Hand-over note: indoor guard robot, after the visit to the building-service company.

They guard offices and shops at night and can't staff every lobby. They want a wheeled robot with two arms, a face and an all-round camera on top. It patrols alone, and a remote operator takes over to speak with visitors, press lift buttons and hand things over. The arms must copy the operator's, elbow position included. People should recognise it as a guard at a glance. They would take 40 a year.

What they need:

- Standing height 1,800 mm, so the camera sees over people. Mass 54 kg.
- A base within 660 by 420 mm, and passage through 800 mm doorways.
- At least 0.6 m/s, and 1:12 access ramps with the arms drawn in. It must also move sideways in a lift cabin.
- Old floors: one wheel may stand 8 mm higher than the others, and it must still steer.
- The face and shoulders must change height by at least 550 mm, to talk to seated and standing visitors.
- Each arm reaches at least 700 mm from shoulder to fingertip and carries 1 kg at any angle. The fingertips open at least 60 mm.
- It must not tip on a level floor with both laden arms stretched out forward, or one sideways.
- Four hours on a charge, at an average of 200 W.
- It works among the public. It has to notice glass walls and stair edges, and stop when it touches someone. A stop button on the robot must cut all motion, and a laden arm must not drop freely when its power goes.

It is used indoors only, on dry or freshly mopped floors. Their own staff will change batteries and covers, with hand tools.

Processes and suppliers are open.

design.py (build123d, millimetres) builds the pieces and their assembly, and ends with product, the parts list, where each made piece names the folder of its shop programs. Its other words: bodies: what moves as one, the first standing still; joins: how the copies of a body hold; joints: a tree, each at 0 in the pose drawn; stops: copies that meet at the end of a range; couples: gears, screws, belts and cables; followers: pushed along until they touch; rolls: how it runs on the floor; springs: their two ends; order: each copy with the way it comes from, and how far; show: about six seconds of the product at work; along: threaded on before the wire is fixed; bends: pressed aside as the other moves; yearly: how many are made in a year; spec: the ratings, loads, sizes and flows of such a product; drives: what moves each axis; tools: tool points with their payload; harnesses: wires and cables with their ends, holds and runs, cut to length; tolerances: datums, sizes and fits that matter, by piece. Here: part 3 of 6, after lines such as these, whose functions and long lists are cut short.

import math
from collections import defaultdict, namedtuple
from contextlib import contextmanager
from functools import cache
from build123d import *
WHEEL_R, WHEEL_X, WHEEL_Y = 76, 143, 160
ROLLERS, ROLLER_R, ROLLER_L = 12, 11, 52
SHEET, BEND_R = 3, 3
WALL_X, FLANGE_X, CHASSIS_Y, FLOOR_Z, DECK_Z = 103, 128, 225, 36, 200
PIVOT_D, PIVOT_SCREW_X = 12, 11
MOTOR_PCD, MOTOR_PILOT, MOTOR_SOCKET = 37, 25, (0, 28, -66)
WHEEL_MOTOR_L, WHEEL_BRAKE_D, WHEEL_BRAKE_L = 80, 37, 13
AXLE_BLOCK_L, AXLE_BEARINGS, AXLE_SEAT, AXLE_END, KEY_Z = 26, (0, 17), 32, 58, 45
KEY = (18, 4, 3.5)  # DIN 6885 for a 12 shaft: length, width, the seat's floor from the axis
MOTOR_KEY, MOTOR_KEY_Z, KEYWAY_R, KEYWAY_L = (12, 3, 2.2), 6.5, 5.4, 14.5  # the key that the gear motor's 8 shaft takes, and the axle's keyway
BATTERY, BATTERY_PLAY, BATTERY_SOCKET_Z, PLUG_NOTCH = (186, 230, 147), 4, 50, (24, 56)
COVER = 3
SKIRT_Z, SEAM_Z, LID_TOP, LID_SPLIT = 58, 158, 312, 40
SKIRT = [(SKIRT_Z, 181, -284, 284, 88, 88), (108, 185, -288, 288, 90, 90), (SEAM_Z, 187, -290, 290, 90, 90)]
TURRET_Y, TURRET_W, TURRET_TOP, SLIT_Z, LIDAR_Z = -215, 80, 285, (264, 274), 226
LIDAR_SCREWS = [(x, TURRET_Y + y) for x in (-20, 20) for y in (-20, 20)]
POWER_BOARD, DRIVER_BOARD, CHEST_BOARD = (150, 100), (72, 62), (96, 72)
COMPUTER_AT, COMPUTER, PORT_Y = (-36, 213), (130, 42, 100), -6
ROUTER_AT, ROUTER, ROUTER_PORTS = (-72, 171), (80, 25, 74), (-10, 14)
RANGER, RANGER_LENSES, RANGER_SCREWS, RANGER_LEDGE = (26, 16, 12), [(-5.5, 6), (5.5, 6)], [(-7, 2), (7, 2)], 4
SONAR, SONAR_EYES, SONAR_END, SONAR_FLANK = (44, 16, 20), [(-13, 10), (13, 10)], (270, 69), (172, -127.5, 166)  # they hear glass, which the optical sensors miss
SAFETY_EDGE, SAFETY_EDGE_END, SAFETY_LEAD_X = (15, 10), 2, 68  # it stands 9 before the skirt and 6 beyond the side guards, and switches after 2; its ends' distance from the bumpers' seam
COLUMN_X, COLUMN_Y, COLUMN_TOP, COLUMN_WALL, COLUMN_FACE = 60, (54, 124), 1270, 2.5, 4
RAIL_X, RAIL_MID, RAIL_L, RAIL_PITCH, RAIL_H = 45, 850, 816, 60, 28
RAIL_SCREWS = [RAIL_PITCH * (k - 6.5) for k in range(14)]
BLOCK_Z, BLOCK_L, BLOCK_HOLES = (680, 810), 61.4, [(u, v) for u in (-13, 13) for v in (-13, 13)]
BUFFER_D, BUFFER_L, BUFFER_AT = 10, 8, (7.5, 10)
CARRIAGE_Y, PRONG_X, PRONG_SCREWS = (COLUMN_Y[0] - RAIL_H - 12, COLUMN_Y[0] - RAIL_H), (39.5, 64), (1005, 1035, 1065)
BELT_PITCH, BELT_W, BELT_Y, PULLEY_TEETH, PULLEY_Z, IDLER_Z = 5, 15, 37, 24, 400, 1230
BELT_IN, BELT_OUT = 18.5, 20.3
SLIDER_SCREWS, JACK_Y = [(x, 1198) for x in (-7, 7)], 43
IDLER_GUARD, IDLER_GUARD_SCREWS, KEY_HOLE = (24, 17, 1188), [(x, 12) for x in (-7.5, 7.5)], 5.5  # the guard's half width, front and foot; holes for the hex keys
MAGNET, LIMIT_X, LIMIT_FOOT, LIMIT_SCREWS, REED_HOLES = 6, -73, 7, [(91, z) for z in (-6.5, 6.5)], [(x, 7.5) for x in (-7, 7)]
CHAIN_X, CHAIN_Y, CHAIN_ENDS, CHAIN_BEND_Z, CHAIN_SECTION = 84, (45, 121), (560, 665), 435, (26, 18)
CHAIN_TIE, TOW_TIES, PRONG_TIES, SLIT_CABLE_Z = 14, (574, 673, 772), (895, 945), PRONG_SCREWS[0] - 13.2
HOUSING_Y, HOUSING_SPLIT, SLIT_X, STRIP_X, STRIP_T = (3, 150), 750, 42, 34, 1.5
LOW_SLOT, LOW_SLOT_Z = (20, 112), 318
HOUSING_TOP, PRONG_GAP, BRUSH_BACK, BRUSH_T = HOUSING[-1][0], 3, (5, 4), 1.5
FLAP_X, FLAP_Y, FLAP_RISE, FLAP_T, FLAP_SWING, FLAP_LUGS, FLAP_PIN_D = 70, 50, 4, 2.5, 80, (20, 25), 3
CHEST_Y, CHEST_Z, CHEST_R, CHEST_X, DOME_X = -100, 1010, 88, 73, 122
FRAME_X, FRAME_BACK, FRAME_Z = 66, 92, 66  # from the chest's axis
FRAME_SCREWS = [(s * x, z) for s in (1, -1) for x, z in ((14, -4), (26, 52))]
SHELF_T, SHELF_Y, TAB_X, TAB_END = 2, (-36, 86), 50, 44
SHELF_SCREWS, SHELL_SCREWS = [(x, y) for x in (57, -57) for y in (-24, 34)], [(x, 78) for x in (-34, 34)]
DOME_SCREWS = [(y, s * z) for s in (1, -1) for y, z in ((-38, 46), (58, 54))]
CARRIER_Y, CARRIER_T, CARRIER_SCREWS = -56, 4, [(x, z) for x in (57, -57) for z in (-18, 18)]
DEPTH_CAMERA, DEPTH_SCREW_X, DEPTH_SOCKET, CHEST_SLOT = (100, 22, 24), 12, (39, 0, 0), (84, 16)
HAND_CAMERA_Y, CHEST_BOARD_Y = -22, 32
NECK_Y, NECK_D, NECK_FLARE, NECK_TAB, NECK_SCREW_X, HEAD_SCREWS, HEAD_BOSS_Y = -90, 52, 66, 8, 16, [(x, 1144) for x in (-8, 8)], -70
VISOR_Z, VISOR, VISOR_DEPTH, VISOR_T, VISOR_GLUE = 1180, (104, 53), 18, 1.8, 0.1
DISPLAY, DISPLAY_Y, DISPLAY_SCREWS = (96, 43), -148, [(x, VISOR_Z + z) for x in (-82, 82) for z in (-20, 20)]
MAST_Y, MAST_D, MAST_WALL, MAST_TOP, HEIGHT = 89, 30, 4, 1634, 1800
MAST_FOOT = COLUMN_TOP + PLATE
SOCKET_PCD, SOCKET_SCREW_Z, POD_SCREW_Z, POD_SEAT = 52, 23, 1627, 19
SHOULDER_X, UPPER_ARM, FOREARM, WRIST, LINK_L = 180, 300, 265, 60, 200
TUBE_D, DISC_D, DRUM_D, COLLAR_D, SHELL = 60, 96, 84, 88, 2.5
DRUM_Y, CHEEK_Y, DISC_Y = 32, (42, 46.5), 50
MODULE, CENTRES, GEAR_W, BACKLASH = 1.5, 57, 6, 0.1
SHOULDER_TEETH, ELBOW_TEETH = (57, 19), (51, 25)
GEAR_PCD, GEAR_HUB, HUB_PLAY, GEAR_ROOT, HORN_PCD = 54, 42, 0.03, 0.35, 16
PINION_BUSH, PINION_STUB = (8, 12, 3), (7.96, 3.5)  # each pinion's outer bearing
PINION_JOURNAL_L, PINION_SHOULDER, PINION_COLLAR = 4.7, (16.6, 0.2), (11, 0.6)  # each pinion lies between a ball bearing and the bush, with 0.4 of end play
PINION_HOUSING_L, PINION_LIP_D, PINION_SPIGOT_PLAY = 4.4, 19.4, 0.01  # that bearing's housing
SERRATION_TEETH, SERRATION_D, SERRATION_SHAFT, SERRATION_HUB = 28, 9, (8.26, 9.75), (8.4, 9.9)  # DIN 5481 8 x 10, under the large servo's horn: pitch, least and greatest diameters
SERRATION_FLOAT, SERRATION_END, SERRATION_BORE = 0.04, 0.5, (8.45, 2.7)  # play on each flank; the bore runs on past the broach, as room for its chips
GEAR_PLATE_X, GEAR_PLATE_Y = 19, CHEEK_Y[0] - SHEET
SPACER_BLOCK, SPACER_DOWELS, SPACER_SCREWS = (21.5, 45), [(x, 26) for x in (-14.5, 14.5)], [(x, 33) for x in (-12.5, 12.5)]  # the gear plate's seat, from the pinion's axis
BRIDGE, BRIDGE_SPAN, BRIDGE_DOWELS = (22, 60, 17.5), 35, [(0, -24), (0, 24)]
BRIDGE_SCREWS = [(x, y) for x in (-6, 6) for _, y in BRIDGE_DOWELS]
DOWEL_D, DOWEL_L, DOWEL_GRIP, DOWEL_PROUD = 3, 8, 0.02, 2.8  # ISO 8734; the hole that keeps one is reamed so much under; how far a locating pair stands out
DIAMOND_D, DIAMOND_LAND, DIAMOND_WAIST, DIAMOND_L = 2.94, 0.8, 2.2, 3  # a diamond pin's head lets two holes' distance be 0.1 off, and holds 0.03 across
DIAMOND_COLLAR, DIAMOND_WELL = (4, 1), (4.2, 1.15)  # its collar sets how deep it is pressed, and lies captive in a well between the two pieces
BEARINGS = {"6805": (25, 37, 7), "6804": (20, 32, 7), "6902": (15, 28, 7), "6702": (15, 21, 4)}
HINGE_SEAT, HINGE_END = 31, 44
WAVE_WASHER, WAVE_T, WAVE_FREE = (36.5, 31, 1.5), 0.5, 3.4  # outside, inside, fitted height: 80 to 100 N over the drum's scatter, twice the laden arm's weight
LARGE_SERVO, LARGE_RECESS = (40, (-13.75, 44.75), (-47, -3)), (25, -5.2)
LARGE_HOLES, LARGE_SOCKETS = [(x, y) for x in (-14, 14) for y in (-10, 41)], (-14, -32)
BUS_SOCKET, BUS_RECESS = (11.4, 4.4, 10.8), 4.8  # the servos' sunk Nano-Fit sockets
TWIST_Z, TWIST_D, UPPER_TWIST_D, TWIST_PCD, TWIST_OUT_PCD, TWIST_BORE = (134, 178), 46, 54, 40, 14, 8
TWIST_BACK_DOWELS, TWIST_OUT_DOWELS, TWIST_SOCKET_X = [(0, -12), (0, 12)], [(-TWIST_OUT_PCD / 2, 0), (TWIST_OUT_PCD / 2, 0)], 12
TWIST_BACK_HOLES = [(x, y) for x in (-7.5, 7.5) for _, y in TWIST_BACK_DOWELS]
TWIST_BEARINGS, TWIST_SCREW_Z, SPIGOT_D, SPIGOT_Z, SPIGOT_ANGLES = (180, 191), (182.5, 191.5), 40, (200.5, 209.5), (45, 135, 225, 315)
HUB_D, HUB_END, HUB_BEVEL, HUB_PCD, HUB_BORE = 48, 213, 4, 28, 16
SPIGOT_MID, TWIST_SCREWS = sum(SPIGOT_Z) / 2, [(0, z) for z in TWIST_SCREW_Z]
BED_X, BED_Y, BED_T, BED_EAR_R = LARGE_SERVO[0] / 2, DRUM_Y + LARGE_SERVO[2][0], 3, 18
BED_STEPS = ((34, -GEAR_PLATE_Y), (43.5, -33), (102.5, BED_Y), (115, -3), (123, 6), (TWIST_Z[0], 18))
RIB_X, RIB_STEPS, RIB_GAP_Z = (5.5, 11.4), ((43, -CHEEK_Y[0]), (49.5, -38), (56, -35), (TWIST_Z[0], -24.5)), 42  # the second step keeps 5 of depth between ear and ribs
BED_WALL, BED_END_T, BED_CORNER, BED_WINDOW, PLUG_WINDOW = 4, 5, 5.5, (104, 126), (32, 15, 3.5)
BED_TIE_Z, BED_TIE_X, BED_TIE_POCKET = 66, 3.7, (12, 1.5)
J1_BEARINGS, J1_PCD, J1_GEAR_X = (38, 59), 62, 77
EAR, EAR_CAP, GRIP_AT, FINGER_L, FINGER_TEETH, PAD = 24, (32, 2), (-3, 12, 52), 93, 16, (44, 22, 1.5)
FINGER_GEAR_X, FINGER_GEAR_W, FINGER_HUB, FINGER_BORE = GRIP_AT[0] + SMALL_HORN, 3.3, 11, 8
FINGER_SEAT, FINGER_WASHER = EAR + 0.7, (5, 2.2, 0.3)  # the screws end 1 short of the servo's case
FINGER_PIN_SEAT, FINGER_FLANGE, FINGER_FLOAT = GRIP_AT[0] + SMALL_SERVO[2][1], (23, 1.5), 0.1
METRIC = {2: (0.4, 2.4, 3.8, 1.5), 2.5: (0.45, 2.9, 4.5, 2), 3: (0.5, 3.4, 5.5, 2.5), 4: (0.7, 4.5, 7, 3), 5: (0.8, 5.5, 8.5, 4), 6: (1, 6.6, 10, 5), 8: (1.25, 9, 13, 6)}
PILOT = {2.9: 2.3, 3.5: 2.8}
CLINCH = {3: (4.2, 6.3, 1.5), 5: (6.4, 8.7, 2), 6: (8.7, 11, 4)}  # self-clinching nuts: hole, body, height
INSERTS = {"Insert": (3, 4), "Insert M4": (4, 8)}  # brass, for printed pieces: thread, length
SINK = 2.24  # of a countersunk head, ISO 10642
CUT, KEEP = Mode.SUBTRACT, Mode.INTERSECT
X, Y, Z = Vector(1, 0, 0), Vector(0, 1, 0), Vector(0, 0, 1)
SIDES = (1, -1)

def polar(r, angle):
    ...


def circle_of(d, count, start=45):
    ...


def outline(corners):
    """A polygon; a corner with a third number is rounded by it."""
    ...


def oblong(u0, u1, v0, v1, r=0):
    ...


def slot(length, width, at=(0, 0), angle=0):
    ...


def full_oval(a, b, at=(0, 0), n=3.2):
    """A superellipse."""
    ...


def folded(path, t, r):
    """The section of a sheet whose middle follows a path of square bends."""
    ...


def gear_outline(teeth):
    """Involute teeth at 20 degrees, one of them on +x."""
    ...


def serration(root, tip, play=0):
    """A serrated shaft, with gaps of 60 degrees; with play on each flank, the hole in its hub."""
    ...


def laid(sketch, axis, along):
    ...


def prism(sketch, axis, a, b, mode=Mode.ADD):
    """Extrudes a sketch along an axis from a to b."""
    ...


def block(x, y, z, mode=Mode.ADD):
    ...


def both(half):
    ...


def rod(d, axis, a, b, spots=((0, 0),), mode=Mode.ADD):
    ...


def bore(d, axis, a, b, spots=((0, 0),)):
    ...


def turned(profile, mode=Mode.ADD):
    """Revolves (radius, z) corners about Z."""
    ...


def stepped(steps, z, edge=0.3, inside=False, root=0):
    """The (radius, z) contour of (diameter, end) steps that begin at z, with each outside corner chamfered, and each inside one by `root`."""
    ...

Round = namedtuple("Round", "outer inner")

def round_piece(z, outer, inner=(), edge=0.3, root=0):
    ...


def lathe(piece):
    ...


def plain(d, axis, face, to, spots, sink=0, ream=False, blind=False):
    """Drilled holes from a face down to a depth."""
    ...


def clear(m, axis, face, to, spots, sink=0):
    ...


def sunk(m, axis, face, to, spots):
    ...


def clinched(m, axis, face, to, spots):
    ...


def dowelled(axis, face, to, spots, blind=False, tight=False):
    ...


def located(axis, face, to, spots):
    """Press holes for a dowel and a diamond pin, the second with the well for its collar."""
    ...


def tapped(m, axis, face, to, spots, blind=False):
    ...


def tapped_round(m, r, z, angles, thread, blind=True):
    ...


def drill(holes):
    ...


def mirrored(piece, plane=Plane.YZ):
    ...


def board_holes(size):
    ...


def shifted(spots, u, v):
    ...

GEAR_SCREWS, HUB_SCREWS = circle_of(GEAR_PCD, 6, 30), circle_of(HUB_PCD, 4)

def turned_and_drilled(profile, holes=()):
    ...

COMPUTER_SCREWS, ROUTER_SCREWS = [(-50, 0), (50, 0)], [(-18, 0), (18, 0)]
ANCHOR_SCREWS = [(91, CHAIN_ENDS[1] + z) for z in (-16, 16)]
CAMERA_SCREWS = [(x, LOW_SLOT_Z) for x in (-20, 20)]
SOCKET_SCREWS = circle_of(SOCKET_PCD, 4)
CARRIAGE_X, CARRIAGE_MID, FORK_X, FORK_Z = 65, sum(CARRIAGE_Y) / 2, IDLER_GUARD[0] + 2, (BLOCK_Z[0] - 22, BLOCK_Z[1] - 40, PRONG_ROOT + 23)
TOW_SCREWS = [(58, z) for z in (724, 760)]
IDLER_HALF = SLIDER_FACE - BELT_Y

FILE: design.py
def make_idler_guard():
    """Keeps a finger that enters the housing's top slots out of the belt's nip."""
    (half, front, foot), wall = IDLER_GUARD, 1.8
    with BuildPart() as guard:
        block(both(half), (front, COLUMN_Y[0]), (foot, COLUMN_TOP))
        block(both(half - wall), (front + wall, COLUMN_Y[0]), (foot, COLUMN_TOP - wall), CUT)
        block(both(4), (JACK_Y - 4, COLUMN_Y[0]), (foot, COLUMN_TOP), CUT)
        block(both(13), (7, front), (COLUMN_TOP - 12, COLUMN_TOP))
        bore(PILOT[3.5], "z", COLUMN_TOP - 12, COLUMN_TOP, IDLER_GUARD_SCREWS)
        bore(KEY_HOLE, "y", front, front + wall, SLIDER_SCREWS)
    return guard.part


def make_limit_bracket():
    inner, foot = -CARRIAGE_X - 1.5, -COLUMN_X - LIMIT_FOOT
    with BuildPart() as bracket:
        prism(outline([(-COLUMN_X, 98), (-COLUMN_X, 58), (inner, 53), (inner, 22), (LIMIT_X, 22), (LIMIT_X, 62), (foot, 80), (foot, 98)]), "z", *both(12))
        bore(4.5, "x", foot, -COLUMN_X, LIMIT_SCREWS)
        bore(PILOT[2.9], "x", LIMIT_X, inner, [(CARRIAGE_MID + v, u) for u, v in REED_HOLES])
    return bracket.part


CHAIN_SIDE = CHAIN_X - CHAIN_SECTION[0] / 2


def tie_finger(y, z, reach):
    """A comb's tooth beside the cables, on a bar from the side."""
    block((66, CHAIN_X + 3), (y - reach, y - reach + 4), (z + 5, z + 11))
    block((CHAIN_X - 3, CHAIN_X + 3), (y - reach, y - 3.2), (z + 5, z + 11))
    block((CHAIN_X - 3, CHAIN_X + 3), (y - 6.2, y - 3.2), (z - 5, z + 11))


def make_chain_anchor():
    z = CHAIN_ENDS[1]
    with BuildPart() as anchor:
        prism(oblong(83, 124, z - 24, z + 28, 4), "x", COLUMN_X, CHAIN_SIDE)
        tie_finger(CHAIN_Y[1], z + CHAIN_TIE, 7.2)
        bore(4.5, "x", COLUMN_X, CHAIN_SIDE, ANCHOR_SCREWS)
        bore(PILOT[3.5], "x", COLUMN_X, CHAIN_SIDE, [(CHAIN_Y[1] - 16, z + dz) for dz in (-17, -7)])
    return anchor.part

def make_chain_tow_arm():
    front, top = CARRIAGE_Y[0] - 4, TOW_TIES[-1] + 11
    with BuildPart() as arm:
        block((51.5, CHAIN_SIDE - 0.5), (front, CARRIAGE_Y[0]), (TOW_SCREWS[0][1] - 8, TOW_SCREWS[1][1] + 8))
        prism(outline([(front, top, 4), (front, 700, 10), (28, CHAIN_ENDS[0] - 24, 4), (CHAIN_Y[0] + 8, CHAIN_ENDS[0] - 24, 4), (CHAIN_Y[0] + 8, top, 4)]), "x", 65.2, CHAIN_SIDE - 0.5)
        for z in TOW_TIES:
            tie_finger(CHAIN_Y[0], z, 13.5)
        drill(sunk(4, "y", front, CARRIAGE_Y[0], TOW_SCREWS))
        bore(PILOT[2.9], "x", CARRIAGE_X, CHAIN_SIDE, [(CHAIN_Y[0], CHAIN_ENDS[0] + dz) for dz in (-17, -7)])  # for the chain's moving end
    return arm.part


FLOOR_CAMERA_Y = STRIP_T + 3 + DEPTH_CAMERA[1]


def make_camera_bracket():
    with BuildPart() as bracket:
        block(both(10), (FLOOR_CAMERA_Y, COLUMN_Y[0]), (LOW_SLOT_Z - 19, LOW_SLOT_Z + 19))
        prism(slot(54, 14, (0, LOW_SLOT_Z)), "y", COLUMN_Y[0] - 4, COLUMN_Y[0])
        block(both(10), (FLOOR_CAMERA_Y + 4, COLUMN_Y[0] - 4), (LOW_SLOT_Z - 6, LOW_SLOT_Z + 6), CUT)
        screws = [(0, LOW_SLOT_Z + s * DEPTH_SCREW_X) for s in SIDES]
        bore(3.4, "y", FLOOR_CAMERA_Y, COLUMN_Y[0], screws)
        bore(6.5, "y", FLOOR_CAMERA_Y + 4, COLUMN_Y[0], screws)
        bore(4.5, "y", FLOOR_CAMERA_Y, COLUMN_Y[0], CAMERA_SCREWS)
    return bracket.part


MAST_SOCKET = round_piece(0, [(64, 5), (40, 30)], [(MAST_D + 0.1, 30)])
MAST_SOCKET_HOLES = clear(4, "z", 5, 0, SOCKET_SCREWS) + tapped_round(4, 20, SOCKET_SCREW_Z, (45, 135), 5.5, blind=False)
MAST_HOLES = tapped_round(3, MAST_D / 2, POD_SCREW_Z - MAST_FOOT, (90,), MAST_WALL + 0.5, blind=False)


def make_mast_socket():
    return turned_and_drilled(MAST_SOCKET, MAST_SOCKET_HOLES)


def make_mast():
    with BuildPart() as mast:
        rod(MAST_D, "z", 0, MAST_TOP - MAST_FOOT)
        bore(MAST_D - 2 * MAST_WALL, "z", 0, MAST_TOP - MAST_FOOT)
        drill(MAST_HOLES)
    return mast.part


# ================================================================ Chest frame and joint drives

J1_SERVO_HOLES = [(CENTRES + x, y) for x, y in LARGE_HOLES]
HOUSING_DOWELS = circle_of(J1_PCD, 2, 90)
CHEST_CABLE_WAY = (38, -26)
TAB_Y, TAB_Z = CARRIER_Y + CARRIER_T, FRAME_Z - SHELF_T


def cheek_holes(s):
    side, own = ("x", s * (FRAME_X + SHEET), s * FRAME_X), lambda spots: [p for p in spots if s * p[0] > 0]
    return [*dowelled(*side, HOUSING_DOWELS + shifted(BRIDGE_DOWELS, CENTRES, 0)),  # reamed in one jig, they set the gears' centres; each pair takes a dowel and a diamond pin
            *plain(LARGE_RECESS[0], *side, [(CENTRES, 0)], ream=True),  # in the same jig, for the pinion housing
            *clear(2.5, *side, J1_SERVO_HOLES), *clear(3, *side, DOME_SCREWS), *tapped(3, *side, shifted(BRIDGE_SCREWS, CENTRES, 0)), *tapped(3, "y", TAB_Y, TAB_Y + SHEET, own(CARRIER_SCREWS)),
            *(h for way in SIDES for h in tapped(3, "z", way * TAB_Z, way * (TAB_Z - SHEET), own(SHELF_SCREWS)))]


CHEEK_HOLES = {s: cheek_holes(s) for s in SIDES}


@cache
def make_left_chest_cheek():
    """Carries one shoulder. Its tabs take the shelves and the camera carrier, which are screwed on from outside."""
    x, y, z, out = FRAME_X + SHEET / 2, FRAME_BACK - SHEET / 2, TAB_Z - SHEET / 2, FRAME_X + SHEET
    flat = SHEET + BEND_R + 2
    edge = [(100, FRAME_Z), (TAB_END + 4, FRAME_Z, 3), (TAB_END + 4, TAB_Z - flat), (TAB_Y + flat, TAB_Z - flat, 4)]
    with BuildPart() as cheek:
        prism(folded([(0.5, y), (x, y), (x, TAB_Y)], SHEET, BEND_R), "z", *both(FRAME_Z))
        prism(outline(edge + [(c[0], -c[1], *c[2:]) for c in edge[::-1]]), "x", 0, out, KEEP)
        prism(folded([(TAB_X, -z), (x, -z), (x, z), (TAB_X, z)], SHEET, BEND_R), "y", SHELF_Y[0], TAB_END)
        prism(folded([(x, 0), (x, TAB_Y + SHEET / 2), (TAB_X, TAB_Y + SHEET / 2)], SHEET, BEND_R), "z", *both(26))
        bore(34, "x", FRAME_X, out)
        bore(3.4, "x", FRAME_X, out, circle_of(J1_PCD, 4))
        bore(METRIC[5][1], "y", 80, FRAME_BACK, FRAME_SCREWS)
        prism(slot(34, 20, CHEST_CABLE_WAY, 90), "y", 80, FRAME_BACK, CUT)
        drill(CHEEK_HOLES[1])
    return cheek.part


def make_right_chest_cheek():
    return mirrored(make_left_chest_cheek())


NECK_SCREWS = [(s * NECK_SCREW_X, NECK_Y - CHEST_Y) for s in SIDES]
HAND_CAMERA_SCREWS = [(s * 12, HAND_CAMERA_Y) for s in SIDES]
CHEST_BOARD_SCREWS = shifted(board_holes(CHEST_BOARD), 0, CHEST_BOARD_Y)
SHELF_HOLES = clinched(3, "z", FRAME_Z, TAB_Z, NECK_SCREWS + SHELL_SCREWS + CHEST_BOARD_SCREWS)


def make_chest_shelf():
    """Above, it carries the neck; turned over below, the chest board and the hand camera."""
    with BuildPart() as shelf:
        prism(oblong(*both(FRAME_X - BEND_R), *SHELF_Y, 4), "z", TAB_Z, FRAME_Z)
        bore(20, "z", TAB_Z, FRAME_Z, [(0, NECK_Y - CHEST_Y)])
        bore(14, "z", TAB_Z, FRAME_Z, [(0, HAND_CAMERA_Y)])
        bore(3.4, "z", TAB_Z, FRAME_Z, HAND_CAMERA_SCREWS + SHELF_SCREWS)
        drill(SHELF_HOLES)
    return shelf.part


def make_camera_carrier():
    with BuildPart() as carrier:
        block(both(FRAME_X - BEND_R), (CARRIER_Y, TAB_Y), both(28))
        for s in SIDES:
            block((s * 20, s * 26), (CARRIER_Y, -2.4), both(2.5))  # tie bars at the hollow shafts
            block((s * 14, s * 26), (-5.4, -2.4), both(2))
        block((30, 48), (-60, 0), (-11, 3), CUT)
        bore(3.4, "y", CARRIER_Y, TAB_Y, CHEST_CAMERA_SCREWS + CARRIER_SCREWS)
    return carrier.part


CHEST_CAMERA_SCREWS = [(s * DEPTH_SCREW_X, -4) for s in SIDES]
SHOULDER_HOUSING = round_piece(J1_BEARINGS[0] - 2, [(44, FRAME_X - 5), (72, FRAME_X)], [(35, J1_BEARINGS[0]), (BEARINGS["6805"][1], FRAME_X)])
SHOULDER_HOUSING_HOLES = tapped(3, "z", FRAME_X, FRAME_X - 5, circle_of(J1_PCD, 4)) + located("z", FRAME_X, FRAME_X - 5, HOUSING_DOWELS)
SHOULDER_SPACER = round_piece(J1_BEARINGS[0] + 7, [(36.9, J1_BEARINGS[1])], [(33, J1_BEARINGS[1])])
CLIP_GROOVE = (23.9, J1_BEARINGS[0] - 1.3, J1_BEARINGS[0])  # DIN 471
SHOULDER_SHAFT = round_piece(34, [(25, FRAME_X), (28.6, J1_GEAR_X - 3), (64, J1_GEAR_X), (36.96, J1_GEAR_X + 5)], [(18, J1_GEAR_X + 5)])
SHOULDER_SHAFT_HOLES = clear(4, "z", J1_GEAR_X, J1_GEAR_X - 3, GEAR_SCREWS)


def make_shoulder_housing():
    return turned_and_drilled(SHOULDER_HOUSING, SHOULDER_HOUSING_HOLES)


def make_shoulder_spacer():
    return turned_and_drilled(SHOULDER_SPACER)


def make_shoulder_shaft():
    d, z0, z1 = CLIP_GROOVE
    with BuildPart() as shaft:
        lathe(SHOULDER_SHAFT)
        turned([(d / 2, z0), (d, z0), (d, z1), (d / 2, z1)], CUT)
        drill(SHOULDER_SHAFT_HOLES)
    return shaft.part


# Wheels and flanges: z = 0 lies on the drum, and the bearing is flush with the outer face. The wheel's bearing locates the link; the flange's floats on a wave washer.
# Wheels and pinions are case-hardened and run in lithium EP grease, NLGI 2: up to 880 MPa on the flanks at the rated load, 1,320 at the servo's peak.
WHEEL_HOLES = sunk(4, "z", GEAR_W, 0, GEAR_SCREWS) + plain(10.5, "z", GEAR_W, 0, circle_of(GEAR_PCD, 6, 0))
BEARING_FLANGE = round_piece(-4, [(GEAR_HUB - HUB_PLAY, 0), (64, 3), (44, GEAR_W)], [(WAVE_WASHER[1], GEAR_W - 7 - WAVE_WASHER[2]), (BEARINGS["6805"][1], GEAR_W)])
BEARING_FLANGE_HOLES = plain(3.2, "z", 0, 3, circle_of(GEAR_PCD, 3, 0))
J1_PINION_HUB = J1_GEAR_X - FRAME_X - SHEET - 0.5  # its teeth stay clear of the shoulder's face


def wheel_blank(teeth, stock=0):
    return round_piece(-4, [(GEAR_HUB - HUB_PLAY + 2 * stock, 0), (MODULE * (teeth + 2), GEAR_W)], [(34, GEAR_W - 7), (BEARINGS["6805"][1] - 2 * stock, GEAR_W)], root=GEAR_ROOT)


def pinion_blank(teeth, hub, stock=0):
    (shoulder, rise), (collar, height), face = PINION_SHOULDER, PINION_COLLAR, hub + GEAR_W
    journal, stub, top = BEARINGS["6702"][0] + 2 * stock, PINION_STUB[0] + 2 * stock, face + PINION_STUB[1]
    shank = [(shoulder / 2, hub - rise)] * bool(hub)
    inner_end = [*stepped([(journal, -rise)], -PINION_JOURNAL_L)[:2], (journal / 2, -rise), (shoulder / 2, -rise), *shank, (shoulder / 2 + rise, hub)]
    outer_end = [(collar / 2 + height, face), (collar / 2, face + height), *stepped([(collar, face + height), (stub, top)], face, root=GEAR_ROOT)[-4:]]
    return Round(inner_end + stepped([(MODULE * (teeth + 2), face)], hub) + outer_end, stepped([SERRATION_BORE, (5, top)], -PINION_JOURNAL_L, inside=True))


def gear(blank, teeth, holes=()):
    with BuildPart() as piece:
        lathe(blank)
        with BuildPart(mode=CUT):  # the gaps between the teeth
            rod(MODULE * (teeth + 4), "z", -1, 20)
            prism(gear_outline(teeth), "z", -1, 20, CUT)
        if holes:
            drill(holes)
    return piece.part


def pinion(teeth, hub=0):
    """It runs in a bearing on each side of its teeth. The servo's shaft, without its horn, floats in the serration and passes the torque"""
    with BuildPart() as piece:
        add(gear(pinion_blank(teeth, hub), teeth))
        prism(serration(*SERRATION_HUB, SERRATION_FLOAT), "z", -PINION_JOURNAL_L, SERRATION_END, CUT)
    return piece.part


def make_shoulder_wheel():
    return gear(wheel_blank(SHOULDER_TEETH[0]), SHOULDER_TEETH[0], WHEEL_HOLES)


def make_elbow_wheel():
    return gear(wheel_blank(ELBOW_TEETH[0]), ELBOW_TEETH[0], WHEEL_HOLES)


def make_chest_pinion():
    return pinion(SHOULDER_TEETH[1], J1_PINION_HUB)


def make_shoulder_pinion():
    return pinion(SHOULDER_TEETH[1])


def make_elbow_pinion():
    return pinion(ELBOW_TEETH[1])


PINION_BEARING_Z, PINION_HOUSING_TOP = -PINION_SHOULDER[1] - BEARINGS["6702"][2], LARGE_RECESS[1] + PINION_HOUSING_L
PINION_HOUSING = round_piece(LARGE_RECESS[1], [(LARGE_RECESS[0] - PINION_SPIGOT_PLAY, PINION_HOUSING_TOP)], [(PINION_LIP_D, PINION_BEARING_Z), (BEARINGS["6702"][1], PINION_HOUSING_TOP)])
PINION_HOUSING_FITS = [{"at": [d / 2, 0, PINION_BEARING_Z + 0.5], "size": fit} for d, fit in ((LARGE_RECESS[0] - PINION_SPIGOT_PLAY, "js7"), (BEARINGS["6702"][1], "H7"))]


def make_pinion_housing():
    """Holds a pinion's inner bearing. It stands in the recess round the servo's shaft, and centres that in the cheek or in the gear plate's spacer"""
    return turned_and_drilled(PINION_HOUSING)


BRIDGE_HOLES = [*clear(3, "z", BRIDGE[2], 0, BRIDGE_SCREWS), *plain(PINION_BUSH[1], "z", BRIDGE[2], BRIDGE[2] - PINION_BUSH[2], [(0, 0)], ream=True),
                *located("z", 0, BRIDGE[2], BRIDGE_DOWELS)]


def make_pinion_bridge():
    """Stands on the cheek, over the chest pinion, and holds its outer bearing."""
    with BuildPart() as bridge:
        block(both(BRIDGE[0] / 2), both(BRIDGE[1] / 2), (0, BRIDGE[2]))
        block(both(BRIDGE[0] / 2), both(BRIDGE_SPAN / 2), (0, BRIDGE[2] - PINION_BUSH[2]), CUT)
        drill(BRIDGE_HOLES)
    return bridge.part


def finger_gear_blank(stock=0):
    top = EAR - FINGER_GEAR_X
    return round_piece(-stock, [(MODULE * (FINGER_TEETH + 2), FINGER_GEAR_W), (FINGER_HUB, top + stock)], [(FINGER_BORE - 2 * stock, top + stock)], root=GEAR_ROOT)


FINGER_GEAR_HOLES = plain(2.2, "z", FINGER_GEAR_W, 0, circle_of(HORN_PCD, 4)) + tapped(2, "z", FINGER_GEAR_W, 0, circle_of(HORN_PCD, 4, 0))


def make_finger_gear():
    return gear(finger_gear_blank(), FINGER_TEETH, FINGER_GEAR_HOLES)


FINGER_PIN = round_piece(0, [FINGER_FLANGE, (10.5, FINGER_GEAR_X - FINGER_FLOAT - FINGER_PIN_SEAT), (FINGER_BORE - 0.03, EAR + FINGER_FLOAT - FINGER_PIN_SEAT)], edge=0.15)
FINGER_PIN_HOLES = sunk(2, "z", FINGER_FLANGE[1], 0, circle_of(HORN_PCD, 4)) + tapped(5, "z", FINGER_PIN.outer[-1][1], 0, [(0, 0)])


def make_finger_pin():
    """The idle finger's axle, screwed to the gripper servo's case."""
    return turned_and_drilled(FINGER_PIN, FINGER_PIN_HOLES)


def make_bearing_flange():
    return turned_and_drilled(BEARING_FLANGE, BEARING_FLANGE_HOLES)


HINGE_SHAFT = round_piece(-HINGE_END, [(25, -HINGE_SEAT), (28.6, HINGE_SEAT), (25, HINGE_END)])
HINGE_WAIST = (12, 27)  # diameter, half length: room for the cable to cross near the axis
HINGE_SHAFT_HOLES = [h for s in SIDES for h in tapped(5, "z", s * HINGE_END, s * (HINGE_END - 11), [(0, 0)], blind=True)]


def make_hinge_shaft():
    d, z = HINGE_WAIST
    with BuildPart() as shaft:
        lathe(HINGE_SHAFT)
        turned([(d / 2, -z), (20, -z), (20, z), (d / 2, z)], CUT)
        drill(HINGE_SHAFT_HOLES)
    return shaft.part


LINK_SERVO_HOLES = [(x, CENTRES + y) for x, y in LARGE_HOLES]
BED_END = ("z", TWIST_Z[0], TWIST_Z[0] - BED_END_T)
LINK_FRAME_HOLES = [*plain(BEARINGS["6805"][0], "y", -CHEEK_Y[0], -GEAR_PLATE_Y, [(0, 0)], ream=True), *clear(2.5, "y", BED_Y, BED_Y - BED_T, LINK_SERVO_HOLES),
                    *plain(3, "y", BED_Y - BED_TIE_POCKET[1], BED_Y - BED_T, [(s * BED_TIE_X, BED_TIE_Z) for s in SIDES]), *clear(3, *BED_END, TWIST_BACK_HOLES),
                    *located(*BED_END, TWIST_BACK_DOWELS)]


def rib_plan(end=TWIST_Z[0]):
    """Ribs and ear, seen along the hinge."""
    edge = [(BED_EAR_R, -BED_EAR_R, BED_EAR_R - 1), (BED_EAR_R, 15, 20), (RIB_X[1], 40, 10), (RIB_X[1], end)]
    return outline(edge + [(-c[0], *c[1:]) for c in edge[::-1]])


def make_link_frame():
    """The link's backbone. With the gear plate its ear makes a fork on the hinge shaft, so the arm's load runs through metal only."""
    stairs = lambda steps: [(y, z) for start, (end, y) in zip([-BED_EAR_R, *(s[0] for s in steps)], steps) for z in (start, end)]
    with BuildPart() as frame:
        prism(rib_plan(), "y", -CHEEK_Y[0], BED_Y)
        block(both(BED_X), (BED_Y - BED_T, BED_STEPS[-1][1]), (0, TWIST_Z[0]))
        prism(outline(stairs(BED_STEPS) + stairs(RIB_STEPS)[::-1]), "x", *both(BED_X), KEEP)
        prism(oblong(*both(BED_X - BED_WALL), 0, BED_END[2], BED_CORNER), "y", BED_Y, BED_STEPS[-1][1], CUT)
        prism(slot(LINK_L, 2 * RIB_X[0], (0, RIB_GAP_Z - RIB_X[0] + LINK_L / 2), 90), "y", -CHEEK_Y[0], BED_Y - BED_T, CUT)  # the cable lies between the ribs
        prism(slot(BED_WINDOW[1] - BED_WINDOW[0], 2 * RIB_X[0], (0, sum(BED_WINDOW) / 2), 90), "y", BED_Y - BED_T, BED_Y, CUT)
        bore(BED_TIE_POCKET[0], "y", BED_Y - BED_TIE_POCKET[1], BED_Y, [(0, BED_TIE_Z)])  # its tie passes under the servo
        prism(oblong(*both(PLUG_WINDOW[0] / 2), *both(PLUG_WINDOW[1] / 2), PLUG_WINDOW[2]), "z", BED_END[2] - BED_CORNER, TWIST_Z[0], CUT)
        drill(LINK_FRAME_HOLES)
    return frame.part


SPACER_Z = (LARGE_SERVO[2][1], PINION_HOUSING_TOP, GEAR_PLATE_Y - DRUM_Y)  # on the servo; the tops of foot and block
SPACER_FOOT_SCREWS, SPACER_THROUGH_SCREWS = ([(x, y) for x, y in LARGE_HOLES if s * y < 0] for s in SIDES)
FOOT_FACES, BLOCK_FACES = ("z", SPACER_Z[1], SPACER_Z[0]), ("z", SPACER_Z[2], SPACER_Z[0])
GEAR_SPACER_HOLES = [*plain(LARGE_RECESS[0], *FOOT_FACES, [(0, 0)], ream=True), *sunk(2.5, *FOOT_FACES, SPACER_FOOT_SCREWS), *clear(2.5, *BLOCK_FACES, SPACER_THROUGH_SCREWS),
                     *tapped(3, *BLOCK_FACES, SPACER_SCREWS), *dowelled(*BLOCK_FACES, SPACER_DOWELS, tight=True)]
GEAR_PLATE_FACES = ("y", CHEEK_Y[0], GEAR_PLATE_Y)
GEAR_PLATE_HOLES = [*plain(BEARINGS["6805"][0], *GEAR_PLATE_FACES, [(0, 0)], ream=True), *plain(PINION_BUSH[1], *GEAR_PLATE_FACES, [(0, CENTRES)], ream=True),
                    *sunk(2.5, *GEAR_PLATE_FACES, shifted(SPACER_THROUGH_SCREWS, 0, CENTRES)), *sunk(3, *GEAR_PLATE_FACES, shifted(SPACER_SCREWS, 0, CENTRES)),
                    *dowelled(*GEAR_PLATE_FACES, shifted(SPACER_DOWELS, 0, CENTRES))]  # reamed through plate and spacer, with both on a mandrel in the pinion's place


def make_gear_plate():
    """Ties the pinion's outer bearing to the hinge shaft: it sets the centre distance and takes the teeth's parting force."""
    end, window = CENTRES + SPACER_BLOCK[1], CENTRES - 25
    with BuildPart() as plate:
        prism(outline([(s * GEAR_PLATE_X, z, r) for s, z, r in ((-1, -GEAR_PLATE_X, 17), (1, -GEAR_PLATE_X, 17), (1, end, 2), (-1, end, 2))]), *GEAR_PLATE_FACES)
        prism(oblong(-11, 11, window - 10, window + 10, 5), *GEAR_PLATE_FACES, CUT)
        drill(GEAR_PLATE_HOLES)
    return plate.part


def make_gear_plate_spacer():
    """The gear plate is dowelled to its block. Its foot lies round the pinion housing, and leads the plate's moment into all four of the servo's screws"""
    with BuildPart() as spacer:
        block(both(GEAR_PLATE_X), (LARGE_SERVO[1][0], SPACER_BLOCK[1]), FOOT_FACES[1:])
        block(both(GEAR_PLATE_X), SPACER_BLOCK, BLOCK_FACES[1:])
        drill(GEAR_SPACER_HOLES)
    return spacer.part


TWIST_HOUSING = round_piece(TWIST_Z[1], [(TUBE_D - 2 * SHELL - 0.04, LINK_L - 4), (34.2, LINK_L)], [(BEARINGS["6804"][1], LINK_L - 2), (28, LINK_L)])
TWIST_HOUSING_HOLES = clear(3, "z", LINK_L - 4, TWIST_Z[1], circle_of(TWIST_PCD, 4)) + [h for z in TWIST_SCREW_Z for h in tapped_round(3, TUBE_D / 2 - SHELL, z, (90, 270), 7.5)]
TWIST_SPACER = round_piece(TWIST_BEARINGS[0] + 7, [(31.9, TWIST_BEARINGS[1])], [(28, TWIST_BEARINGS[1])])
TWIST_COLLAR = round_piece(TWIST_BEARINGS[0] + 7, [(23.6, TWIST_BEARINGS[1])], [(20.1, TWIST_BEARINGS[1])])
TWIST_SHAFT_SEAT = 206
TWIST_SHAFT = round_piece(TWIST_BEARINGS[0], [(20, LINK_L - 2), (23.6, SPIGOT_Z[0]), (SPIGOT_D - 0.03, SPIGOT_Z[1])], [(TWIST_BORE, TWIST_SHAFT_SEAT), (20, SPIGOT_Z[1])])
TWIST_SHAFT_HOLES = [*plain(2.7, "z", TWIST_SHAFT_SEAT, TWIST_BEARINGS[0], circle_of(TWIST_OUT_PCD, 4)), *tapped_round(3, SPIGOT_D / 2, SPIGOT_MID, SPIGOT_ANGLES, 7),
                     *dowelled("z", TWIST_BEARINGS[0], TWIST_BEARINGS[0] + 6, TWIST_OUT_DOWELS, blind=True, tight=True)]  # two dowels carry the torque: 1.3 kN each at 18 N m
TWIST_HUB = Round(stepped([(HUB_D, HUB_END)], SPIGOT_Z[0])[:2] + [(HUB_D / 2, HUB_END - HUB_BEVEL), (HUB_D / 2 - HUB_BEVEL, HUB_END)], stepped([(SPIGOT_D, SPIGOT_Z[1]), (HUB_BORE, HUB_END)], SPIGOT_Z[0], inside=True))
TWIST_HUB_HOLES = [*sunk(4, "z", SPIGOT_Z[1], HUB_END, HUB_SCREWS),
                   *(h._replace(at=h.at.rotate(Axis.Z, a), along=h.along.rotate(Axis.Z, a)) for h in sunk(3, "x", HUB_D / 2, SPIGOT_D / 2 - 0.5, [(0, SPIGOT_MID)]) for a in SPIGOT_ANGLES)]


def make_twist_housing():
    return turned_and_drilled(TWIST_HOUSING, TWIST_HOUSING_HOLES)


def make_twist_spacer():
    return turned_and_drilled(TWIST_SPACER)


def make_twist_collar():
    return turned_and_drilled(TWIST_COLLAR)


def make_twist_shaft():
    return turned_and_drilled(TWIST_SHAFT, TWIST_SHAFT_HOLES)


def make_twist_hub():
    """Bolted into an elbow or wrist yoke, it takes the twist shaft's head metal on metal."""
    return turned_and_drilled(TWIST_HUB, TWIST_HUB_HOLES)


# ================================================================ Standard parts and bought units


def hex_socket(across, top, depth):
    prism(outline(circle_of(across / math.cos(math.pi / 6), 6, 0)), "z", top - depth, top, CUT)


def shank(d, length):
    return [(d / 2, 0.12 * d - length), (0.38 * d, -length), (0, -length)]


@cache
def make_screw(kind, d, length):
    with BuildPart() as screw:
        if kind == "Cap":
            turned([(0, d), (METRIC[d][2] / 2 - 0.08 * d, d), (METRIC[d][2] / 2, 0.9 * d), (METRIC[d][2] / 2, 0), (d / 2, 0), *shank(d, length)])
            hex_socket(METRIC[d][3], d, 0.55 * d)
        elif kind == "Button":
            turned([(0, 0.55 * d), (0.42 * d, 0.55 * d), (0.86 * d, 0.22 * d), (0.95 * d, 0.08 * d), (0.95 * d, 0), (d / 2, 0), *shank(d, length)])
            hex_socket(0.5 * d + 0.5, 0.55 * d, 0.35 * d)
        elif kind == "Countersunk":
            turned([(0, 0), (SINK * d / 2, 0), (d / 2, -0.62 * d), *shank(d, length)])
            hex_socket(0.625 * d, 0, 0.4 * d)
        elif kind == "Set":
            turned([(0, 0), (d / 2, 0), *shank(d, length)])
            hex_socket(d / 2, 0, d / 2)
        else:
            turned([(0, 0.83 * d), (0.62 * d, 0.83 * d), (0.95 * d, 0.48 * d), (0.95 * d, 0), (d / 2, 0), (d / 2, 0.8 * d - length), (0.1 * d, -length), (0, -length)])
            for u, v in ((0.45 * d, 0.1 * d), (0.1 * d, 0.45 * d)):
                block(both(u), both(v), (0.38 * d, d), CUT)
    return screw.part


def ring(d, hole, z0, z1):
    with BuildPart() as part:
        rod(d, "z", z0, z1)
        bore(hole, "z", z0, z1)
    return part.part


def make_bearing(size, which):
    d, outer, width = BEARINGS[size]
    race = d + 0.32 * (outer - d)
    return ring(race, d, 0, width) if which == "inner" else ring(outer, race + 0.4, 0, width)


def make_insert(name):
    m, length = INSERTS[name]
    return ring(m + 1, m, -length, 0)


def make_pinion_bush():
    return ring(PINION_BUSH[1] + 0.04, PINION_BUSH[0], 0, PINION_BUSH[2])


def make_hinge_shim():
    return ring(28, BEARINGS["6805"][0] + 0.1, 0, GEAR_PLATE_Y - DRUM_Y - GEAR_W)


def make_dowel():
    return turned_and_drilled(round_piece(0, [(DOWEL_D, DOWEL_L)]))


def make_diamond_pin():
    """Its head bears on two lands along X, and is relieved along Y, toward the round dowel."""
    neck, land = DOWEL_L - DIAMOND_L, DIAMOND_LAND / 2
    edge = math.sqrt((DIAMOND_D / 2) ** 2 - land ** 2)
    flank = [(edge, land), (DOWEL_D, land), (DOWEL_D, DOWEL_D)]
    relief = [(0, DIAMOND_WAIST / 2), *flank, *((-x, y) for x, y in flank[::-1])]
    with BuildPart() as pin:
        turned([(0, 0), *stepped([(DOWEL_D, neck)], 0)[:2], (DOWEL_D / 2, neck), (DIAMOND_D / 2, neck), *stepped([(DIAMOND_D, DOWEL_L)], neck)[2:], (0, DOWEL_L)])
        rod(DIAMOND_COLLAR[0], "z", neck - DIAMOND_COLLAR[1], neck)
        for s in SIDES:
            prism(outline([(x, s * y) for x, y in relief]), "z", neck, DOWEL_L, CUT)
    return pin.part


def make_wave_washer():
    wave = (WAVE_WASHER[2] - WAVE_T) / 2
    rims = [Edge.make_spline([Vector(*polar(d / 2, a), wave + polar(wave, 3 * a)[0]) for a in range(0, 360, 15)], periodic=True) for d in WAVE_WASHER[:2]]
    with BuildPart() as washer:
        add(Solid.extrude(Face.make_surface_from_curves(*rims), Z * WAVE_T))
    return washer.part


def make_finger_washer():
    return ring(*FINGER_WASHER[:2], 0, FINGER_WASHER[2])


def make_wheel_washer():
    return ring(15, 5.3, 0, 1.2)


def make_circlip():
    with BuildPart() as clip:
        rod(29.5, "z", 0, 1.2)
        bore(CLIP_GROOVE[0], "z", 0, 1.2)
        block((0, 20), both(1.5), (0, 2), CUT)
    return clip.part


def make_key(size):
    length, width, floor = size
    with BuildPart() as key:
        prism(slot(length, width, angle=90), "y", floor, floor + width)
    return key.part


def make_rocker_bush():
    with BuildPart() as bush:
        rod(20, "z", 0, 1)
        rod(14, "z", -8, 0)
        bore(PIVOT_D + 0.04, "z", -8, 1)
    return bush.part


def make_idler_hub():
    with BuildPart() as hub:  # the bearings' inner rings and their spacer
        rod(12, "z", *both(IDLER_HALF))
        bore(6.05, "z", *both(IDLER_HALF))
    return hub.part


def roller_places(hand):
    return [Rot(0, 0, 360 * k / ROLLERS) * Pos(WHEEL_R - ROLLER_R, 0, 0) * Rot(hand * 45, 0, 0) for k in range(ROLLERS)]


def mecanum_hub(hand):
    """Two star plates whose twisted fingers carry the rollers' pins, on a keyed hub."""
    seat, end = AXLE_SEAT - (WHEEL_X - WALL_X), ROLLER_L / 2 + 0.3
    with BuildPart() as fork:
        rod(4, "z", *both(end + 1))
        for s in SIDES:
            prism(slot(30, 9, (-10.5, 0)), "z", s * end, s * (end + 2))
    with BuildPart() as hub:
        turned([(26, -21), (50, -21), (50, -18), (29, -18), (29, 18), (50, 18), (50, 21), (11, 21), (11, 18.5), (6, 18.5), (6, seat), (12, seat), (12, 14), (26, 14)])
        with Locations(*roller_places(hand)):
            add(fork.part)
        block(both(2), (0, 7.8), both(25), CUT)
    return hub.part


def mecanum_rollers(hand):
    half = ROLLER_L / 2
    with BuildPart() as roller:
        with BuildSketch(Plane.XZ):
            with BuildLine():
                ThreePointArc((8.3, -half), (ROLLER_R, 0), (8.3, half))
                Polyline((8.3, half), (2, half), (2, -half), (8.3, -half))
            make_face()
        revolve(axis=Axis.Z)
    with BuildPart() as rollers:
        with Locations(*roller_places(hand)):
            add(roller.part)
    return rollers.part


def make_left_hand_wheel():
    return mecanum_hub(1)


def make_right_hand_wheel():
    return mecanum_hub(-1)


def make_left_hand_rollers():
    return mecanum_rollers(1)

def make_right_hand_rollers():
    return mecanum_rollers(-1)


MOTOR_HOLES = tapped(4, "z", 0, -9, circle_of(MOTOR_PCD, 4))
LIFT_MOTOR_L = 118


def gear_motor(length, shaft):
    """Its face lies on z = 0 and its shaft points up."""
    with BuildPart() as motor:
        turned([(0, -length), (22.5, -length, 2), (22.5, -52), (21, -52), (21, -50), (22.5, -50), (22.5, 0), (MOTOR_PILOT / 2 - 0.02, 0), (MOTOR_PILOT / 2 - 0.02, 2), (0, 2)])
        bore(shaft + 0.06, "z", -16, 2)
        drill(MOTOR_HOLES)
    return motor.part


def make_wheel_motor():
    with BuildPart() as motor:
        add(gear_motor(WHEEL_MOTOR_L, 8))
        rod(WHEEL_BRAKE_D, "z", -WHEEL_MOTOR_L - WHEEL_BRAKE_L, -WHEEL_MOTOR_L)
        block(both(8), (15, MOTOR_SOCKET[1]), (MOTOR_SOCKET[2] - 5, MOTOR_SOCKET[2] + 5))
    return motor.part


def make_wheel_motor_shaft():
    with BuildPart() as shaft:
        rod(7.98, "z", -16, 20)
        prism(slot(*MOTOR_KEY[:2], (0, SHEET + MOTOR_KEY_Z), 90), "x", MOTOR_KEY[2], 5, CUT)
    return shaft.part


def make_lift_motor():
    return gear_motor(LIFT_MOTOR_L, 12)


LIFT_PULLEY_FROM = COLUMN_Y[0] + COLUMN_FACE - BELT_Y  # the belt's middle, from the motor's face


def make_lift_motor_shaft():
    with BuildPart() as shaft:
        rod(11.98, "z", -16, LIFT_PULLEY_FROM + 18)
        prism(slot(*KEY[:2], (0, LIFT_PULLEY_FROM), 90), "y", KEY[2], 8, CUT)
        block((5.5, 8), both(5), (LIFT_PULLEY_FROM + 10, 50), CUT)
    return shaft.part


PULLEY_HOLES = tapped(4, "x", 13.5, 5, [(0, 14)])


def toothed_pulley():
    with BuildPart() as pulley:
        rod(2 * BELT_IN - 0.04, "z", *both(8.5))
        bore(3.2, "z", *both(8.5), circle_of(2 * BELT_IN - 1.1, PULLEY_TEETH, 0))
        for s in SIDES:
            rod(42, "z", s * 8.5, s * 10)
    return pulley.part


def make_lift_pulley():
    with BuildPart() as pulley:
        add(toothed_pulley())
        rod(27, "z", 10, 18)
        bore(12, "z", -10, 18)
        block(both(2), (0, 7.8), both(20), CUT)
        drill(PULLEY_HOLES)
    return pulley.part


def make_idler_pulley():
    with BuildPart() as pulley:
        add(toothed_pulley())
        bore(12.04, "z", *both(IDLER_HALF))
    return pulley.part


def make_lift_belt():
    span = IDLER_Z - PULLEY_Z
    with BuildPart() as belt:  # drawn without its teeth
        prism(slot(span + 2 * BELT_OUT, 2 * BELT_OUT, angle=90), "y", *both(BELT_W / 2))
        prism(slot(span + 2 * BELT_IN, 2 * BELT_IN, angle=90), "y", *both(BELT_W / 2), CUT)
    return belt.part


def rail_section(play=0):
    edge = [(7.5 + play, -play), (7.5 + play, 6.75), (5.5 + play, 8.7), (5.5 + play, 10.2), (7.5 + play, 12), (7.5 + play, 15 + play)]
    return outline(edge + [(-u, v) for u, v in edge[::-1]])


def make_rail():
    holes = [(x, 0) for x in RAIL_SCREWS]
    with BuildPart() as rail:
        prism(rail_section(), "x", *both(RAIL_L / 2))
        bore(4.5, "z", 0, 15, holes)
        bore(7.5, "z", 9.7, 15, holes)
    return rail.part


RAIL_BLOCK_HOLES = tapped(4, "z", RAIL_H, RAIL_H - 5, BLOCK_HOLES)


def make_rail_block():
    with BuildPart() as runner:
        block(both(19.7), both(17), (4.3, RAIL_H))
        block(both(BLOCK_L / 2), both(16.5), (4.3, RAIL_H - 1.2))
        prism(rail_section(0.15), "x", *both(BLOCK_L / 2), CUT)
        drill(RAIL_BLOCK_HOLES)
    return runner.part


def make_lift_buffer():
    with BuildPart() as buffer:
        rod(BUFFER_D, "z", 0, BUFFER_L)
        rod(4, "z", -8, 0)
    return buffer.part


def make_energy_chain():
    (y0, y1), (z0, z1), (width, high) = CHAIN_Y, CHAIN_ENDS, CHAIN_SECTION
    band = lambda h: slot(1000 + y1 - y0 + h, y1 - y0 + h, ((y0 + y1) / 2, CHAIN_BEND_Z + 500), 90)
    with BuildPart() as chain:  # drawn as it hangs, its links as one trough
        prism(band(high), "x", CHAIN_SIDE, CHAIN_SIDE + width)
        prism(band(-high), "x", CHAIN_SIDE, CHAIN_SIDE + width, CUT)
        prism(band(high + 1), "x", CHAIN_SIDE + 3, CHAIN_SIDE + width - 3, CUT)
        for z in range(CHAIN_BEND_Z + 5, z1, 30):  # cross bars
            for y in (y1 - high / 2, y1 + high / 2 - 1.5, y0 + high / 2 - 1.5):
                block((CHAIN_SIDE, CHAIN_SIDE + width), (y, y + 1.5), (z, z + 10))
        block((0, 200), (0, (y0 + y1) / 2), (z0, HEIGHT), CUT)
        block((0, 200), (0, 200), (z1, HEIGHT), CUT)
        block((CHAIN_SIDE, CHAIN_SIDE + 3), (y1 - 22, y1), (z1 - 23, z1))  # end bracket
        bore(3.7, "x", 0, CHAIN_SIDE + 3, [(y1 - 16, z1 + dz) for dz in (-17, -7)])
    return chain.part


def make_slit_brush():
    length, parted = HOUSING_TOP - COVER - HOUSING_SPLIT, (SLIT_CABLE_Z - 8 - HOUSING_SPLIT, PRONG_SCREWS[-1] + 10.5 - HOUSING_SPLIT)
    with BuildPart() as brush:  # its bristles are drawn as a band, parted where the chest bracket stands
        block((1, 1 + BRUSH_BACK[0]), both(BRUSH_BACK[1] / 2), (0, length))
        for span in ((0, parted[0]), (parted[1], length)):
            block((STRIP_X + 0.2 - SLIT_X, 1), both(BRUSH_T / 2), span)
    return brush.part


def make_flap_pin():
    return turned_and_drilled(round_piece(0, [(FLAP_PIN_D, 2 * FLAP_LUGS[1])]))


def make_clinch_nut(m):
    hole, body, high = CLINCH[m]
    with BuildPart() as nut:
        turned([(m / 2, -0.9), (hole / 2, -0.9), (hole / 2, 0), (body / 2, 0), (body / 2, high), (m / 2, high)])
    return nut.part


def make_limit_switch():
    with BuildPart() as switch:
        block(both(11.5), both(3), (0, 6))
        block(both(11.5), (3, 11), (0, 3))
        bore(3.2, "z", 0, 3, REED_HOLES)
    return switch.part


def make_magnet():
    with BuildPart() as magnet:
        rod(MAGNET, "z", 0, MAGNET)
        chamfer(magnet.edges().filter_by(GeomType.CIRCLE), 0.2)
    return magnet.part


def make_tie_mount():
    with BuildPart() as mount:
        block(both(8), both(8), (0, 1))
        block(both(4), both(3), (1, 4))
        block(both(2.5), both(3), (1, 2.8), CUT)
    return mount.part


def make_cable_gland():
    with BuildPart() as gland:
        turned([(2.2, 8), (4.5, 8), (10, 2), (10, 0), (8, 0), (8, -4), (2.2, -4)])
    return gland.part


def make_battery():
    with BuildPart() as battery:
        block(both(BATTERY[0] / 2), both(BATTERY[1] / 2), (0, BATTERY[2]))
        fillet(battery.edges(), 5)
    return battery.part


def make_battery_pad():
    with BuildPart() as pad:  # drawn as the deck squeezes it
        block(both(13), both(50), (0, DECK_Z - FLOOR_Z - SHEET - BATTERY[2]))
    return pad.part


def make_battery_side_pad():
    with BuildPart() as pad:  # drawn as the bulkheads squeeze it
        block(both(50), both(7), (0, BATTERY_PLAY))
    return pad.part


COMPUTER_HOLES, ROUTER_HOLES = tapped(3, "z", 0, 7, COMPUTER_SCREWS), tapped(3, "z", 0, 7, ROUTER_SCREWS)
RANGER_HOLES, LIDAR_HOLES = tapped(3, "z", 0, 6, RANGER_SCREWS), tapped(3, "z", 0, 6, shifted(LIDAR_SCREWS, 0, -TURRET_Y))


def make_computer():
    w, d, h = COMPUTER
    with BuildPart() as computer:
        prism(oblong(*both(w / 2), *both(d / 2), 4), "z", 0, h)
        for x in range(-54, 55, 9):  # cooling fins
            block((x - 2.5, x + 2.5), (d / 2 - 8, d), (0, h), CUT)
        drill(COMPUTER_HOLES)
    return computer.part


def make_router():
    with BuildPart() as router:
        prism(oblong(*both(ROUTER[0] / 2), *both(ROUTER[1] / 2), 3), "z", 0, ROUTER[2])
        rod(9, "z", ROUTER[2], ROUTER[2] + 28, [(-32, 0), (32, 0)])  # stub aerials
        drill(ROUTER_HOLES)
    return router.part


def make_range_sensor():
    w, d, h = RANGER
    with BuildPart() as sensor:
        prism(oblong(*both(w / 2), *both(d / 2), 2), "z", 0, h)
        rod(8, "y", -d / 2 - 3, -d / 2, RANGER_LENSES)
        bore(6, "y", -d / 2 - 3, -d / 2 - 2, RANGER_LENSES)
        drill(RANGER_HOLES)
    return sensor.part


def make_sonar():
    w, d, h = SONAR
    with BuildPart() as sonar:
        prism(oblong(*both(w / 2), *both(d / 2), 1), "z", 0, h)
        rod(16, "y", -d / 2 - 3, 1 - d / 2, SONAR_EYES)
        bore(13, "y", -d / 2 - 3, -d / 2 - 2, SONAR_EYES)
        drill(RANGER_HOLES)
    return sonar.part


def make_safety_edge():
    """Drawn as it lies round the front bumper and along its flanks."""
    (_, half, front, _, corner, _), (high, width) = SKIRT[0], SAFETY_EDGE
    low, top = SKIRT_Z - width, SKIRT_Z
    section = lambda face, way: outline([(face, low), (face, top), (face + way * high, top - 1, 3.5), (face + way * high, low + 1, 3.5)])
    with BuildPart() as edge:
        prism(section(front, -1), "x", *both(half - corner))
        for s in SIDES:
            revolve(laid(section(front, -1), "x", s * (half - corner)), Axis((s * (half - corner), front + corner, 0), Z * s), 90)
            prism(section(s * half, s), "y", front + corner, -SAFETY_EDGE_END)
    return edge.part


def make_lidar():
    with BuildPart() as lidar:
        prism(oblong(*both(27.5), *both(27.5), 7), "z", 0, 32)
        turned([(0, 32), (26, 32), (25, 52, 2), (0, 52)])
        drill(LIDAR_HOLES)
    return lidar.part


def panel_unit(bezel, rise, d, deep):
    """A round unit whose bezel lies on a panel's face at z = 0."""
    with BuildPart() as unit:
        turned([(0, rise), (bezel / 2, rise, min(rise, 2) * 0.6), (bezel / 2, 0), (d / 2, 0), (d / 2, -deep), (0, -deep)])
    return unit.part


def make_main_switch():
    return panel_unit(23, 4, 19, 22)


def make_charge_socket():
    with BuildPart() as socket:
        add(panel_unit(19, 5, 16, 14))
        bore(13, "z", -4, 5)
        rod(2.4, "z", -4, 3, [(-3, 0), (3, 0)])
    return socket.part


def make_status_lamp():
    return panel_unit(19, 4, 16, 14)


def panel_nut(d, across):
    with BuildPart() as nut:
        prism(outline(circle_of(across / math.cos(math.pi / 6), 6, 30)), "z", -3, 0)
        bore(d, "z", -3, 0)
    return nut.part


def make_switch_nut():
    return panel_nut(19, 22)


def make_lamp_nut():
    return make_socket_nut()


def make_socket_nut():
    return panel_nut(16, 19)


def make_stop_button():
    with BuildPart() as button:
        turned([(0, 39), (20, 39, 6), (20, 27), (12, 20), (12, 11), (14.75, 11), (14.75, 0), (11, 0), (11, -13), (10.5, -13), (10.5, -32), (0, -32)])
    return button.part


def make_stop_button_nut():
    return ring(29, 22, -6, 0)


DEPTH_CAMERA_HOLES = tapped(3, "y", 0, -6, [(s * DEPTH_SCREW_X, 0) for s in SIDES])
HAND_CAMERA_HOLES = tapped(3, "z", 0, -7, shifted(HAND_CAMERA_SCREWS, 0, -HAND_CAMERA_Y))


def make_depth_camera():
    w, d, h = DEPTH_CAMERA
    with BuildPart() as camera:
        prism(slot(w, h), "y", -d, 0)
        bore(8, "y", -d, 1 - d, [(x, 0) for x in (-32, -12, 14, 32)])
        drill(DEPTH_CAMERA_HOLES)
    return camera.part


def make_hand_camera():
    with BuildPart() as camera:
        prism(oblong(-17, 17, -10, 10, 3), "z", -10, 0)
        rod(12, "z", -14, -10)
        drill(HAND_CAMERA_HOLES)
    return camera.part


def make_mast_camera():
    with BuildPart() as camera:
        block(both(12), both(22), both(11))
        rod(18, "y", *both(37))
        fillet(camera.edges().filter_by(GeomType.CIRCLE).group_by(Axis.Y)[0] + camera.edges().filter_by(GeomType.CIRCLE).group_by(Axis.Y)[-1], 5)
    return camera.part


def make_display():
    """Z looks out of the face."""
    with BuildPart() as display:
        prism(full_oval(*DISPLAY), "z", 0, 2)
        block(both(68), both(24), (-7, 0))
        bore(3.2, "z", 0, 2, shifted(DISPLAY_SCREWS, 0, -VISOR_Z))
    return display.part


def make_speaker():
    with BuildPart() as speaker:
        turned([(0, 1), (12, 1), (12, 0), (14, 0), (14, 2.5), (9, 3.5), (9, 6), (0, 6)])
    return speaker.part


def make_microphone():
    with BuildPart() as microphone:
        rod(9.7, "z", 0, 4.5)
    return microphone.part


def make_cap_pad():
    with BuildPart() as pad:
        rod(35, "z", 0, 2)
    return pad.part


def bus_socket(at, out, row):
    with Locations(Plane(at, x_dir=row, z_dir=out)):
        block(both(BUS_SOCKET[0] / 2), both(BUS_SOCKET[1] / 2), (-BUS_SOCKET[2], 0), CUT)


def servo_case(size):
    width, (near, far), (back, front) = size
    prism(oblong(*both(width / 2), near, far, 2.6), "z", back, front)


LARGE_SERVO_HOLES = tapped(2.5, "z", LARGE_SERVO[2][1], LARGE_SERVO[2][1] - 6, LARGE_HOLES) + tapped(2.5, "z", LARGE_SERVO[2][0], LARGE_SERVO[2][0] + 6, LARGE_HOLES)
LARGE_NOSE, LARGE_NECK = [(0, 2), (3.7, 2), (4, 1.7), (4, 0)], [(5, -5), (5, -18), (0, -18)]  # the output shaft, before and behind its serration
